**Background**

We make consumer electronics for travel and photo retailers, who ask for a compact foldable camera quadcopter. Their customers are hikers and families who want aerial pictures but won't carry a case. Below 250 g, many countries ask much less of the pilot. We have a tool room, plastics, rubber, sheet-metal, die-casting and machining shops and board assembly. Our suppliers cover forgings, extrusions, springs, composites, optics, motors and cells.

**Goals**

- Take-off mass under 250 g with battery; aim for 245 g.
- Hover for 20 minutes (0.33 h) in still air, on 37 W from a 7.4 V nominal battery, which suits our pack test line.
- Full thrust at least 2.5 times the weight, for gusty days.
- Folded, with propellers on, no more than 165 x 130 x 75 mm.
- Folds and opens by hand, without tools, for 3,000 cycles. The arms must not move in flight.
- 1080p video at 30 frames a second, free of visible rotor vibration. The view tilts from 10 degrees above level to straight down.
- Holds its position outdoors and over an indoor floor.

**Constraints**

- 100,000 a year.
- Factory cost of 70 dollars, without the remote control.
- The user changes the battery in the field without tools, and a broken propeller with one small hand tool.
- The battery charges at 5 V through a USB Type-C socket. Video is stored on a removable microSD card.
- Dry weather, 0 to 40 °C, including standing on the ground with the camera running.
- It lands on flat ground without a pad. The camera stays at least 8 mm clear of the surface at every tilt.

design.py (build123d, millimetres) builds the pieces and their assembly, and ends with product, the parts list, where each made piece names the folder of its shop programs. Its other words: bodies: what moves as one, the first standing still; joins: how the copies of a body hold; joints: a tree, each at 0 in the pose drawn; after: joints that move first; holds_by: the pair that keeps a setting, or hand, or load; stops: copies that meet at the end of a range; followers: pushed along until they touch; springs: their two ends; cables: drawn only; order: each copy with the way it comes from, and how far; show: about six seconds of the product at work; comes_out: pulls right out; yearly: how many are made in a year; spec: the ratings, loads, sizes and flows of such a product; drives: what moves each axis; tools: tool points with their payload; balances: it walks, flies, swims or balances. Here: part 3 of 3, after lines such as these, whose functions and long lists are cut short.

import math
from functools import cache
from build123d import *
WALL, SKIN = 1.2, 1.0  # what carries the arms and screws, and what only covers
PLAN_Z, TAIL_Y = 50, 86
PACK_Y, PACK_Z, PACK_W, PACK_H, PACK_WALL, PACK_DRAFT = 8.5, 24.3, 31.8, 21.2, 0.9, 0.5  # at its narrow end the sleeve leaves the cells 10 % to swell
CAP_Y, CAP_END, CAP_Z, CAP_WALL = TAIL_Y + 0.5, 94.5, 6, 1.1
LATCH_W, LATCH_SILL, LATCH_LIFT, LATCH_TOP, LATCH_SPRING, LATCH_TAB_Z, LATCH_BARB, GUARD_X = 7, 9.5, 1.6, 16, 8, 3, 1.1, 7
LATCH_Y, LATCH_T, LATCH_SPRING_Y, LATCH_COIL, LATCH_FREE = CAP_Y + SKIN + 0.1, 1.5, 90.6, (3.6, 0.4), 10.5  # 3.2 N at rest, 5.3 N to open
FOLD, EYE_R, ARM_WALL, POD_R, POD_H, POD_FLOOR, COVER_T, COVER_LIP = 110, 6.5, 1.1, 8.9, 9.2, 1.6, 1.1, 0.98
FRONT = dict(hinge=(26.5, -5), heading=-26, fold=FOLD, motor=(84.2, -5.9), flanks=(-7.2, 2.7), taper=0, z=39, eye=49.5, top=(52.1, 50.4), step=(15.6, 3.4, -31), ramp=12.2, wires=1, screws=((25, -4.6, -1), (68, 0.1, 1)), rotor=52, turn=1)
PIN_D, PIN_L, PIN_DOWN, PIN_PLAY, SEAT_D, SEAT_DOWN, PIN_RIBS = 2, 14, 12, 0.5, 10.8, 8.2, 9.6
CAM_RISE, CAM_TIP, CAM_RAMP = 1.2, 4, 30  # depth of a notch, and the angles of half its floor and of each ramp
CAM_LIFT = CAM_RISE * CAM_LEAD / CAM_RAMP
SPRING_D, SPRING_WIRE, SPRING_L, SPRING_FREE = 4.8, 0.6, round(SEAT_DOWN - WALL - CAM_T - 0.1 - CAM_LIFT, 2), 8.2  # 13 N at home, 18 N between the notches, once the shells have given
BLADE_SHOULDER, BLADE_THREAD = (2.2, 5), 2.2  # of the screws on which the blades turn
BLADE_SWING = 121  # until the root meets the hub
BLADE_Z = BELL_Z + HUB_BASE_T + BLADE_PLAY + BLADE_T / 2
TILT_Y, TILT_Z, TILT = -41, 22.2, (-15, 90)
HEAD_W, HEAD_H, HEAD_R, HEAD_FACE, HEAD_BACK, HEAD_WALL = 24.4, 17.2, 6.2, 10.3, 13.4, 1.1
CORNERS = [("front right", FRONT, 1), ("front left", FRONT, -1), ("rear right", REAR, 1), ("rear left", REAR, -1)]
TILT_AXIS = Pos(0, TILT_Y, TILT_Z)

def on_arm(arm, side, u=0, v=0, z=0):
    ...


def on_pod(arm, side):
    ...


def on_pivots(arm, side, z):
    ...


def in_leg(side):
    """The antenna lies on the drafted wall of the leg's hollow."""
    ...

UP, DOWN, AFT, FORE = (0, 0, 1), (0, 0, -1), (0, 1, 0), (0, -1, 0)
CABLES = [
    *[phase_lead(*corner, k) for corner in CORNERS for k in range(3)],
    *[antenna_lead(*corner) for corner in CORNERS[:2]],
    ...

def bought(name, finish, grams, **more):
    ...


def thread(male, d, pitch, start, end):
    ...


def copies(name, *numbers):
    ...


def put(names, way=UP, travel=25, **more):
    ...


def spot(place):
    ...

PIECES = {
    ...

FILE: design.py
    "Motor screw": bought("precision pan head screw JCIS 10-70 M1.6 x 3.5, with locking patch", "blackened steel", 0.08, threads=[thread(True, 1.6, 0.35, (0, 0, 0), (0, 0, -3.5))]),
    "Blade screw": bought("propeller shoulder screw M1.6, shoulder 2.2 x 5, with locking patch", "zinc steel", 0.2,
                          threads=[thread(True, 1.6, 0.35, (0, 0, -BLADE_SHOULDER[1]), (0, 0, -BLADE_SHOULDER[1] - BLADE_THREAD))]),
    "Keeper screw": bought("washer head thread-forming screw 1.7 x 5, washer 6", "blackened steel", 0.2, threads=[thread(True, 1.7, -0.64, (0, 0, 0), (0, 0, -5))]),
    "Spline screw": bought("precision pan head screw JCIS 10-70 M1.6 x 4.5", "blackened steel", 0.09, threads=[thread(True, 1.6, 0.35, (0, 0, 0), (0, 0, -4.5))]),
    "Cover screw": bought("countersunk thread-forming screw 1.4 x 5", "blackened steel", 0.05, threads=[thread(True, 1.4, -0.5, (0, 0, -0.6), (0, 0, -5))]),
}

BODIES, JOINS, JOINTS, STOPS, FOLLOWERS, SPRINGS, DRIVES, ARM_STEPS, PROP_STEPS = {"body": ["Frame-1"]}, [], [], [], [], [], [], {"front": [], "rear": []}, []

# How the propellers are laid before an arm folds: the rotor's turn, and each blade's
STOWED = {"front": (12, 87, -87), "rear": (151, 87, -87)}
BLADE_NAMES = [copies("Blade CCW", 1, 2), copies("Blade CW", 1, 2), copies("Blade CW", 3, 4), copies("Blade CCW", 3, 4)]


def stowed(name, side):
    """The joints' values with that corner's blades laid together."""
    rotor, *pivots = STOWED[name.split()[0]]
    return {f"{name} rotor": side * rotor, **{f"{name} blade {k}": side * turn for k, turn in zip("ab"[::side], pivots)}}


for n, (name, arm, side) in enumerate(CORNERS, 1):
    hand, front = name.split()[1], arm is FRONT
    beam, cover, seat = f"{name.split()[0].title()} arm {hand}-1", f"{'Leg' if front else 'Arm cover'} {hand}-1", "Frame-1" if front else "Belly-1"
    base, stator, ring, bell, cam, spring, hub, bar = (f"{piece}-{n}" for piece in ("Motor base", "Motor stator", "Motor ring", "Motor bell", "Hinge cam", "Hinge spring", "Hub base", "Hub bar"))
    bearings, cover_bolts, blade_bolts = (copies(piece, 2 * n - 1, 2 * n) for piece in ("Motor bearing", "Cover screw", "Blade screw"))
    motor_bolts, axis = copies("Motor screw", 3 * n - 2, 3 * n - 1, 3 * n), [0, 0, side * math.copysign(1, arm["fold"])]
    BODIES |= {f"{name} arm": [beam, cover, base, stator, spring, *bearings, *cover_bolts, *motor_bolts, *[f"Antenna-{n}"] * front], f"{name} cam": [cam],
               f"{name} rotor": [bell, ring, hub, bar, *blade_bolts], **{f"{name} blade {k}": [blade] for k, blade in zip("ab", BLADE_NAMES[n - 1])}}
    JOINS += [[f"Antenna-{n}", cover, "glue"]] * front
    first = {**stowed(name, side), **({**stowed(f"rear {hand}", side), f"rear {hand} fold": FOLD} if front else {})}
    JOINTS += [
        {"name": f"{name} fold", "type": "hinge", "on": "body", "moves": f"{name} arm", "at": spot(on_arm(arm, side, z=arm["eye"] - 5)), "axis": axis, "range": [0, FOLD], "after": first, "holds_by": [cam, seat], "lifted": True},
        {"name": f"{name} cam", "type": "slide", "on": f"{name} arm", "moves": f"{name} cam", "at": spot(on_arm(arm, side, z=arm["eye"] - SEAT_DOWN + 1)), "axis": UP, "range": [0, CAM_RISE - CAM_LIFT + 0.1]},
        {"name": f"{name} rotor", "type": "hinge", "on": f"{name} arm", "moves": f"{name} rotor", "at": spot(on_pod(arm, side) * Pos(0, 0, 5)), "axis": UP},
        *[{"name": f"{name} blade {k}", "type": "hinge", "on": f"{name} rotor", "moves": f"{name} blade {k}", "at": spot(place), "axis": UP, "range": [-BLADE_SWING, BLADE_SWING], "holds_by": "load"}
          for k, place in zip("ab", on_pivots(arm, side, BLADE_Z))]]
    STOPS += [{"joint": f"{name} fold", "at": end, "between": [beam, seat]} for end in (0, FOLD)]
    FOLLOWERS += [{"joint": f"{name} cam", "between": [cam, seat], "toward": -1}]
    SPRINGS += [{"copy": spring, "from": [f"{name} cam", spot(on_arm(arm, side, z=arm["eye"] - WALL - SPRING_L))], "to": [f"{name} arm", spot(on_arm(arm, side, z=arm["eye"] - WALL))]}]
    # 3.5 mN m/A, 14,000 rpm at most. It hovers on 5.6 mN m at 7,800 rpm; 16 mN m give 13,000 rpm and 1.75 N of thrust
    DRIVES += [{"joint": f"{name} rotor", "by": [stator, ring], "rated": 0.007, "peak": 0.016, "speed": 84000}]
    leg = [{"group": f"{name} leg", "steps": [{"put": [cover]}, put(f"Antenna-{n}", Plane(in_leg(side)).z_dir, 42)]}, put(f"@{name} leg", DOWN)] if front else [put(cover, DOWN)]
    group = {"group": name, "steps": [{"put": [beam]}, put([base, stator, ring, bell, *bearings]), put(motor_bolts, DOWN), *leg, put(cover_bolts, DOWN)]}
    # greased cam and spring are threaded on the standing pin; the eye takes the cam's ears 2.7 mm before it meets the spring
    ARM_STEPS[name.split()[0]] += [put(f"Hinge pin-{n}"), put(cam), put(spring), group, put(f"@{name}", UP, 25 if front else 35)]
    PROP_STEPS += [put(hub), put(BLADE_NAMES[n - 1]), put(bar), put(blade_bolts)]

RIGHT, LEFT = (1, 0, 0), (-1, 0, 0)
ORDER = [
    {"put": ["Frame-1"]},
    *[step for n in (1, 2) for step in ({"group": f"port {n}", "steps": [{"put": [f"Port lens-{n}"]}, put(f"Lamp-{n}", AFT)]}, put(f"@port {n}", FORE))],
    put("Flight board-1"), put(copies("Shell screw", 7, 8, 9, 10)),
    {"group": "receiver", "steps": [{"put": ["Receiver shield-1"]}, put("Receiver-1")]}, put("@receiver"), put(copies("Shell screw", 11, 12)),
    {"group": "gimbal", "steps": [
        {"put": ["Camera back-1"]}, put(["Servo case-1", "Servo output-1"], FORE),
        {"group": "face", "steps": [{"put": ["Camera front-1"]}, put("Camera module-1", AFT)]}, put("@face", FORE), put(copies("Camera screw", 1, 2, 3), AFT),
        put("Cheek right-1", RIGHT), put("Spline screw-1", RIGHT), put("Cheek left-1", LEFT), put("Damping plate-1"), put("Shell screw-13", RIGHT), put("Shell screw-14", LEFT)]},
    put("@gimbal", DOWN, 45), put(copies("Keeper screw", 1, 2)), put(copies("Damper", 1, 2, 3, 4)),
    *ARM_STEPS["front"],
    {"group": "belly", "steps": [
        {"put": ["Belly-1"]}, put("Button-1", UP, 40), put("Heat sink-1", UP, 40), put("Thermal pad-1", UP, 40),
        {"group": "video", "steps": [{"put": ["Video board-1"]}, put(["Camera processor-1", "Switch-1", "Card socket-1"], DOWN)]}, put("@video", UP, 40),
        put("Battery tray-1", UP, 40), put(copies("Belly screw", 5, 6, 7, 8), UP, 40),
        *ARM_STEPS["rear"],
        {"group": "contacts", "steps": [{"put": ["Contact board-1"]}, put("Blade plug-1", AFT)]}, put("@contacts", UP, 30)]},
    # with the belly still 45 down, the frame's three leads are plugged into the video board, and the belly's own are fed up through the deck
    put("@belly", DOWN, 45), put(copies("Belly screw", 1, 2, 3, 4), DOWN),
    # all leads are soldered or plugged on the open flight board; then the shell goes on, and is screwed through the empty battery bay
    put("Upper shell-1"), put(copies("Shell screw", *range(1, 7)), DOWN, 45),
    *PROP_STEPS,
    {"group": "pack", "steps": [
        {"put": ["Pack sleeve-1"]},
        {"group": "cells", "steps": [
            {"put": ["Pack board-1"]}, put(["Blade socket-1", "Charging socket-1"], FORE), put("Bulkhead-1", AFT), put("Cell-1", AFT), put("Cell-2", AFT), put("Thermistor-1", RIGHT),
            put("Cell pad-1", AFT), put("Cell pad-2"), put("Cell pad-3", DOWN)]},
        put("@cells", AFT, 85), put(copies("Cover screw", 12, 13), FORE),
        # the spring is pressed down on its peg while the latch slides into the open cap, whose ledge then keeps both in place
        {"group": "cap", "steps": [{"put": ["Pack cap-1"]}, {"group": "catch", "steps": [{"put": ["Latch-1"]}, put("Latch spring-1")]}, put("@catch", FORE)]},
        put("@cap", AFT), put(copies("Cover screw", 9, 10, 11), FORE, 85)]},
    put("@pack", AFT, 85),
]


def spun(turns):
    return {f"{name} rotor": 360 * turns * arm["turn"] * side for name, arm, side in CORNERS}


def folded(end, angle):
    return {f"{end} {hand} fold": angle for hand in ("right", "left")}


LAID = {joint: value + spun(6).get(joint, 0) for name, _, side in CORNERS for joint, value in stowed(name, side).items()}
SHOW = [{"move": {**spun(3), "tilt": TILT[1]}, "seconds": 1.5, "steady": True}, {"move": {**spun(6), "tilt": 0}, "seconds": 1.5, "steady": True},
        *[{"move": move, "seconds": 0.8} for move in (LAID, folded("rear", FOLD), folded("front", FOLD), folded("front", 0), folded("rear", 0), {**dict.fromkeys(LAID, 0), **spun(6)})]]

product = {
    "name": "Compact foldable camera quadcopter",
    "yearly": 100000,
    "pieces": PIECES,
    "bodies": {**BODIES,
               "camera": ["Camera front-1", "Camera back-1", "Camera module-1", "Servo case-1", *copies("Camera screw", 1, 2, 3)],
               "pack": ["Pack sleeve-1", "Pack cap-1", "Pack board-1", "Blade socket-1", "Charging socket-1", "Latch spring-1", "Bulkhead-1", "Thermistor-1",
                        *copies("Cell", 1, 2), *copies("Cell pad", 1, 2, 3), *copies("Cover screw", *range(9, 14))],
               "latch": ["Latch-1"]},
    "joins": [*JOINS,
              *[join for n in (1, 2) for join in ([f"Port lens-{n}", "Frame-1", "glue"], [f"Lamp-{n}", f"Port lens-{n}", "glue"], [f"Cell-{n}", "Pack board-1", "solder"])],
              *[[f"Damper-{n}", holder, "snap"] for n in (1, 2, 3, 4) for holder in ("Frame-1", "Damping plate-1")],
              *[[part, "Video board-1", "solder"] for part in ("Camera processor-1", "Switch-1", "Card socket-1")],
              *[[part, "Pack board-1", "solder"] for part in ("Blade socket-1", "Charging socket-1", "Thermistor-1")],
              ["Receiver-1", "Receiver shield-1", "solder"], ["Blade plug-1", "Contact board-1", "solder"], ["Camera module-1", "Camera front-1", "glue"], ["Servo case-1", "Camera back-1", "glue"],
              # double-sided tape between the cells, and self-adhesive pads
              ["Cell-1", "Cell-2", "glue"], *[[part, "Cell-1", "glue"] for part in ("Cell pad-1", "Cell pad-2", "Thermistor-1")], ["Cell pad-3", "Cell-2", "glue"],
              ["Thermal pad-1", "Heat sink-1", "glue"]],
    "joints": [*JOINTS,
               {"name": "tilt", "type": "hinge", "on": "body", "moves": "camera", "at": spot(TILT_AXIS), "axis": RIGHT, "range": list(TILT)},
               {"name": "pack", "type": "slide", "on": "body", "moves": "pack", "at": [0, TAIL_Y / 2, PACK_Z], "axis": AFT, "range": [0, CAP_Y - PACK_Y + 2], "comes_out": True,
                "after": {"latch": LATCH_LIFT}, "holds_by": ["Latch-1", "Belly-1"]},
               {"name": "latch", "type": "slide", "on": "pack", "moves": "latch", "at": [0, LATCH_SPRING_Y, LATCH_SILL], "axis": UP, "range": [0, LATCH_LIFT]}],
    "stops": [*STOPS, {"joint": "pack", "at": 0, "between": ["Blade socket-1", "Blade plug-1"]}, *[{"joint": "latch", "at": end, "between": ["Latch-1", stop]} for end, stop in ((0, "Pack cap-1"), (LATCH_LIFT, "Pack sleeve-1"))]],
    "followers": FOLLOWERS,
    "springs": [*SPRINGS, {"copy": "Latch spring-1", "from": ["latch", [0, LATCH_SPRING_Y, LATCH_TOP]], "to": ["pack", [0, LATCH_SPRING_Y, LATCH_TOP + LATCH_SPRING]]}],
    "drives": [*DRIVES, {"joint": "tilt", "by": ["Servo output-1", "Servo case-1"], "rated": 0.01, "peak": 0.025, "speed": 30}],
    # the camera is its own payload, and is counted in the mass
    "tools": [{"on": "Camera front-1", "at": [0, TILT_Y - HEAD_FACE, TILT_Z], "payload_kg": 0}],
    "balances": True,
    "cables": CABLES,
    "order": ORDER,
    "show": SHOW,
    "spec": {"grams": 245, "volts": 7.4, "watts": 37, "run_hours": 0.33},
}
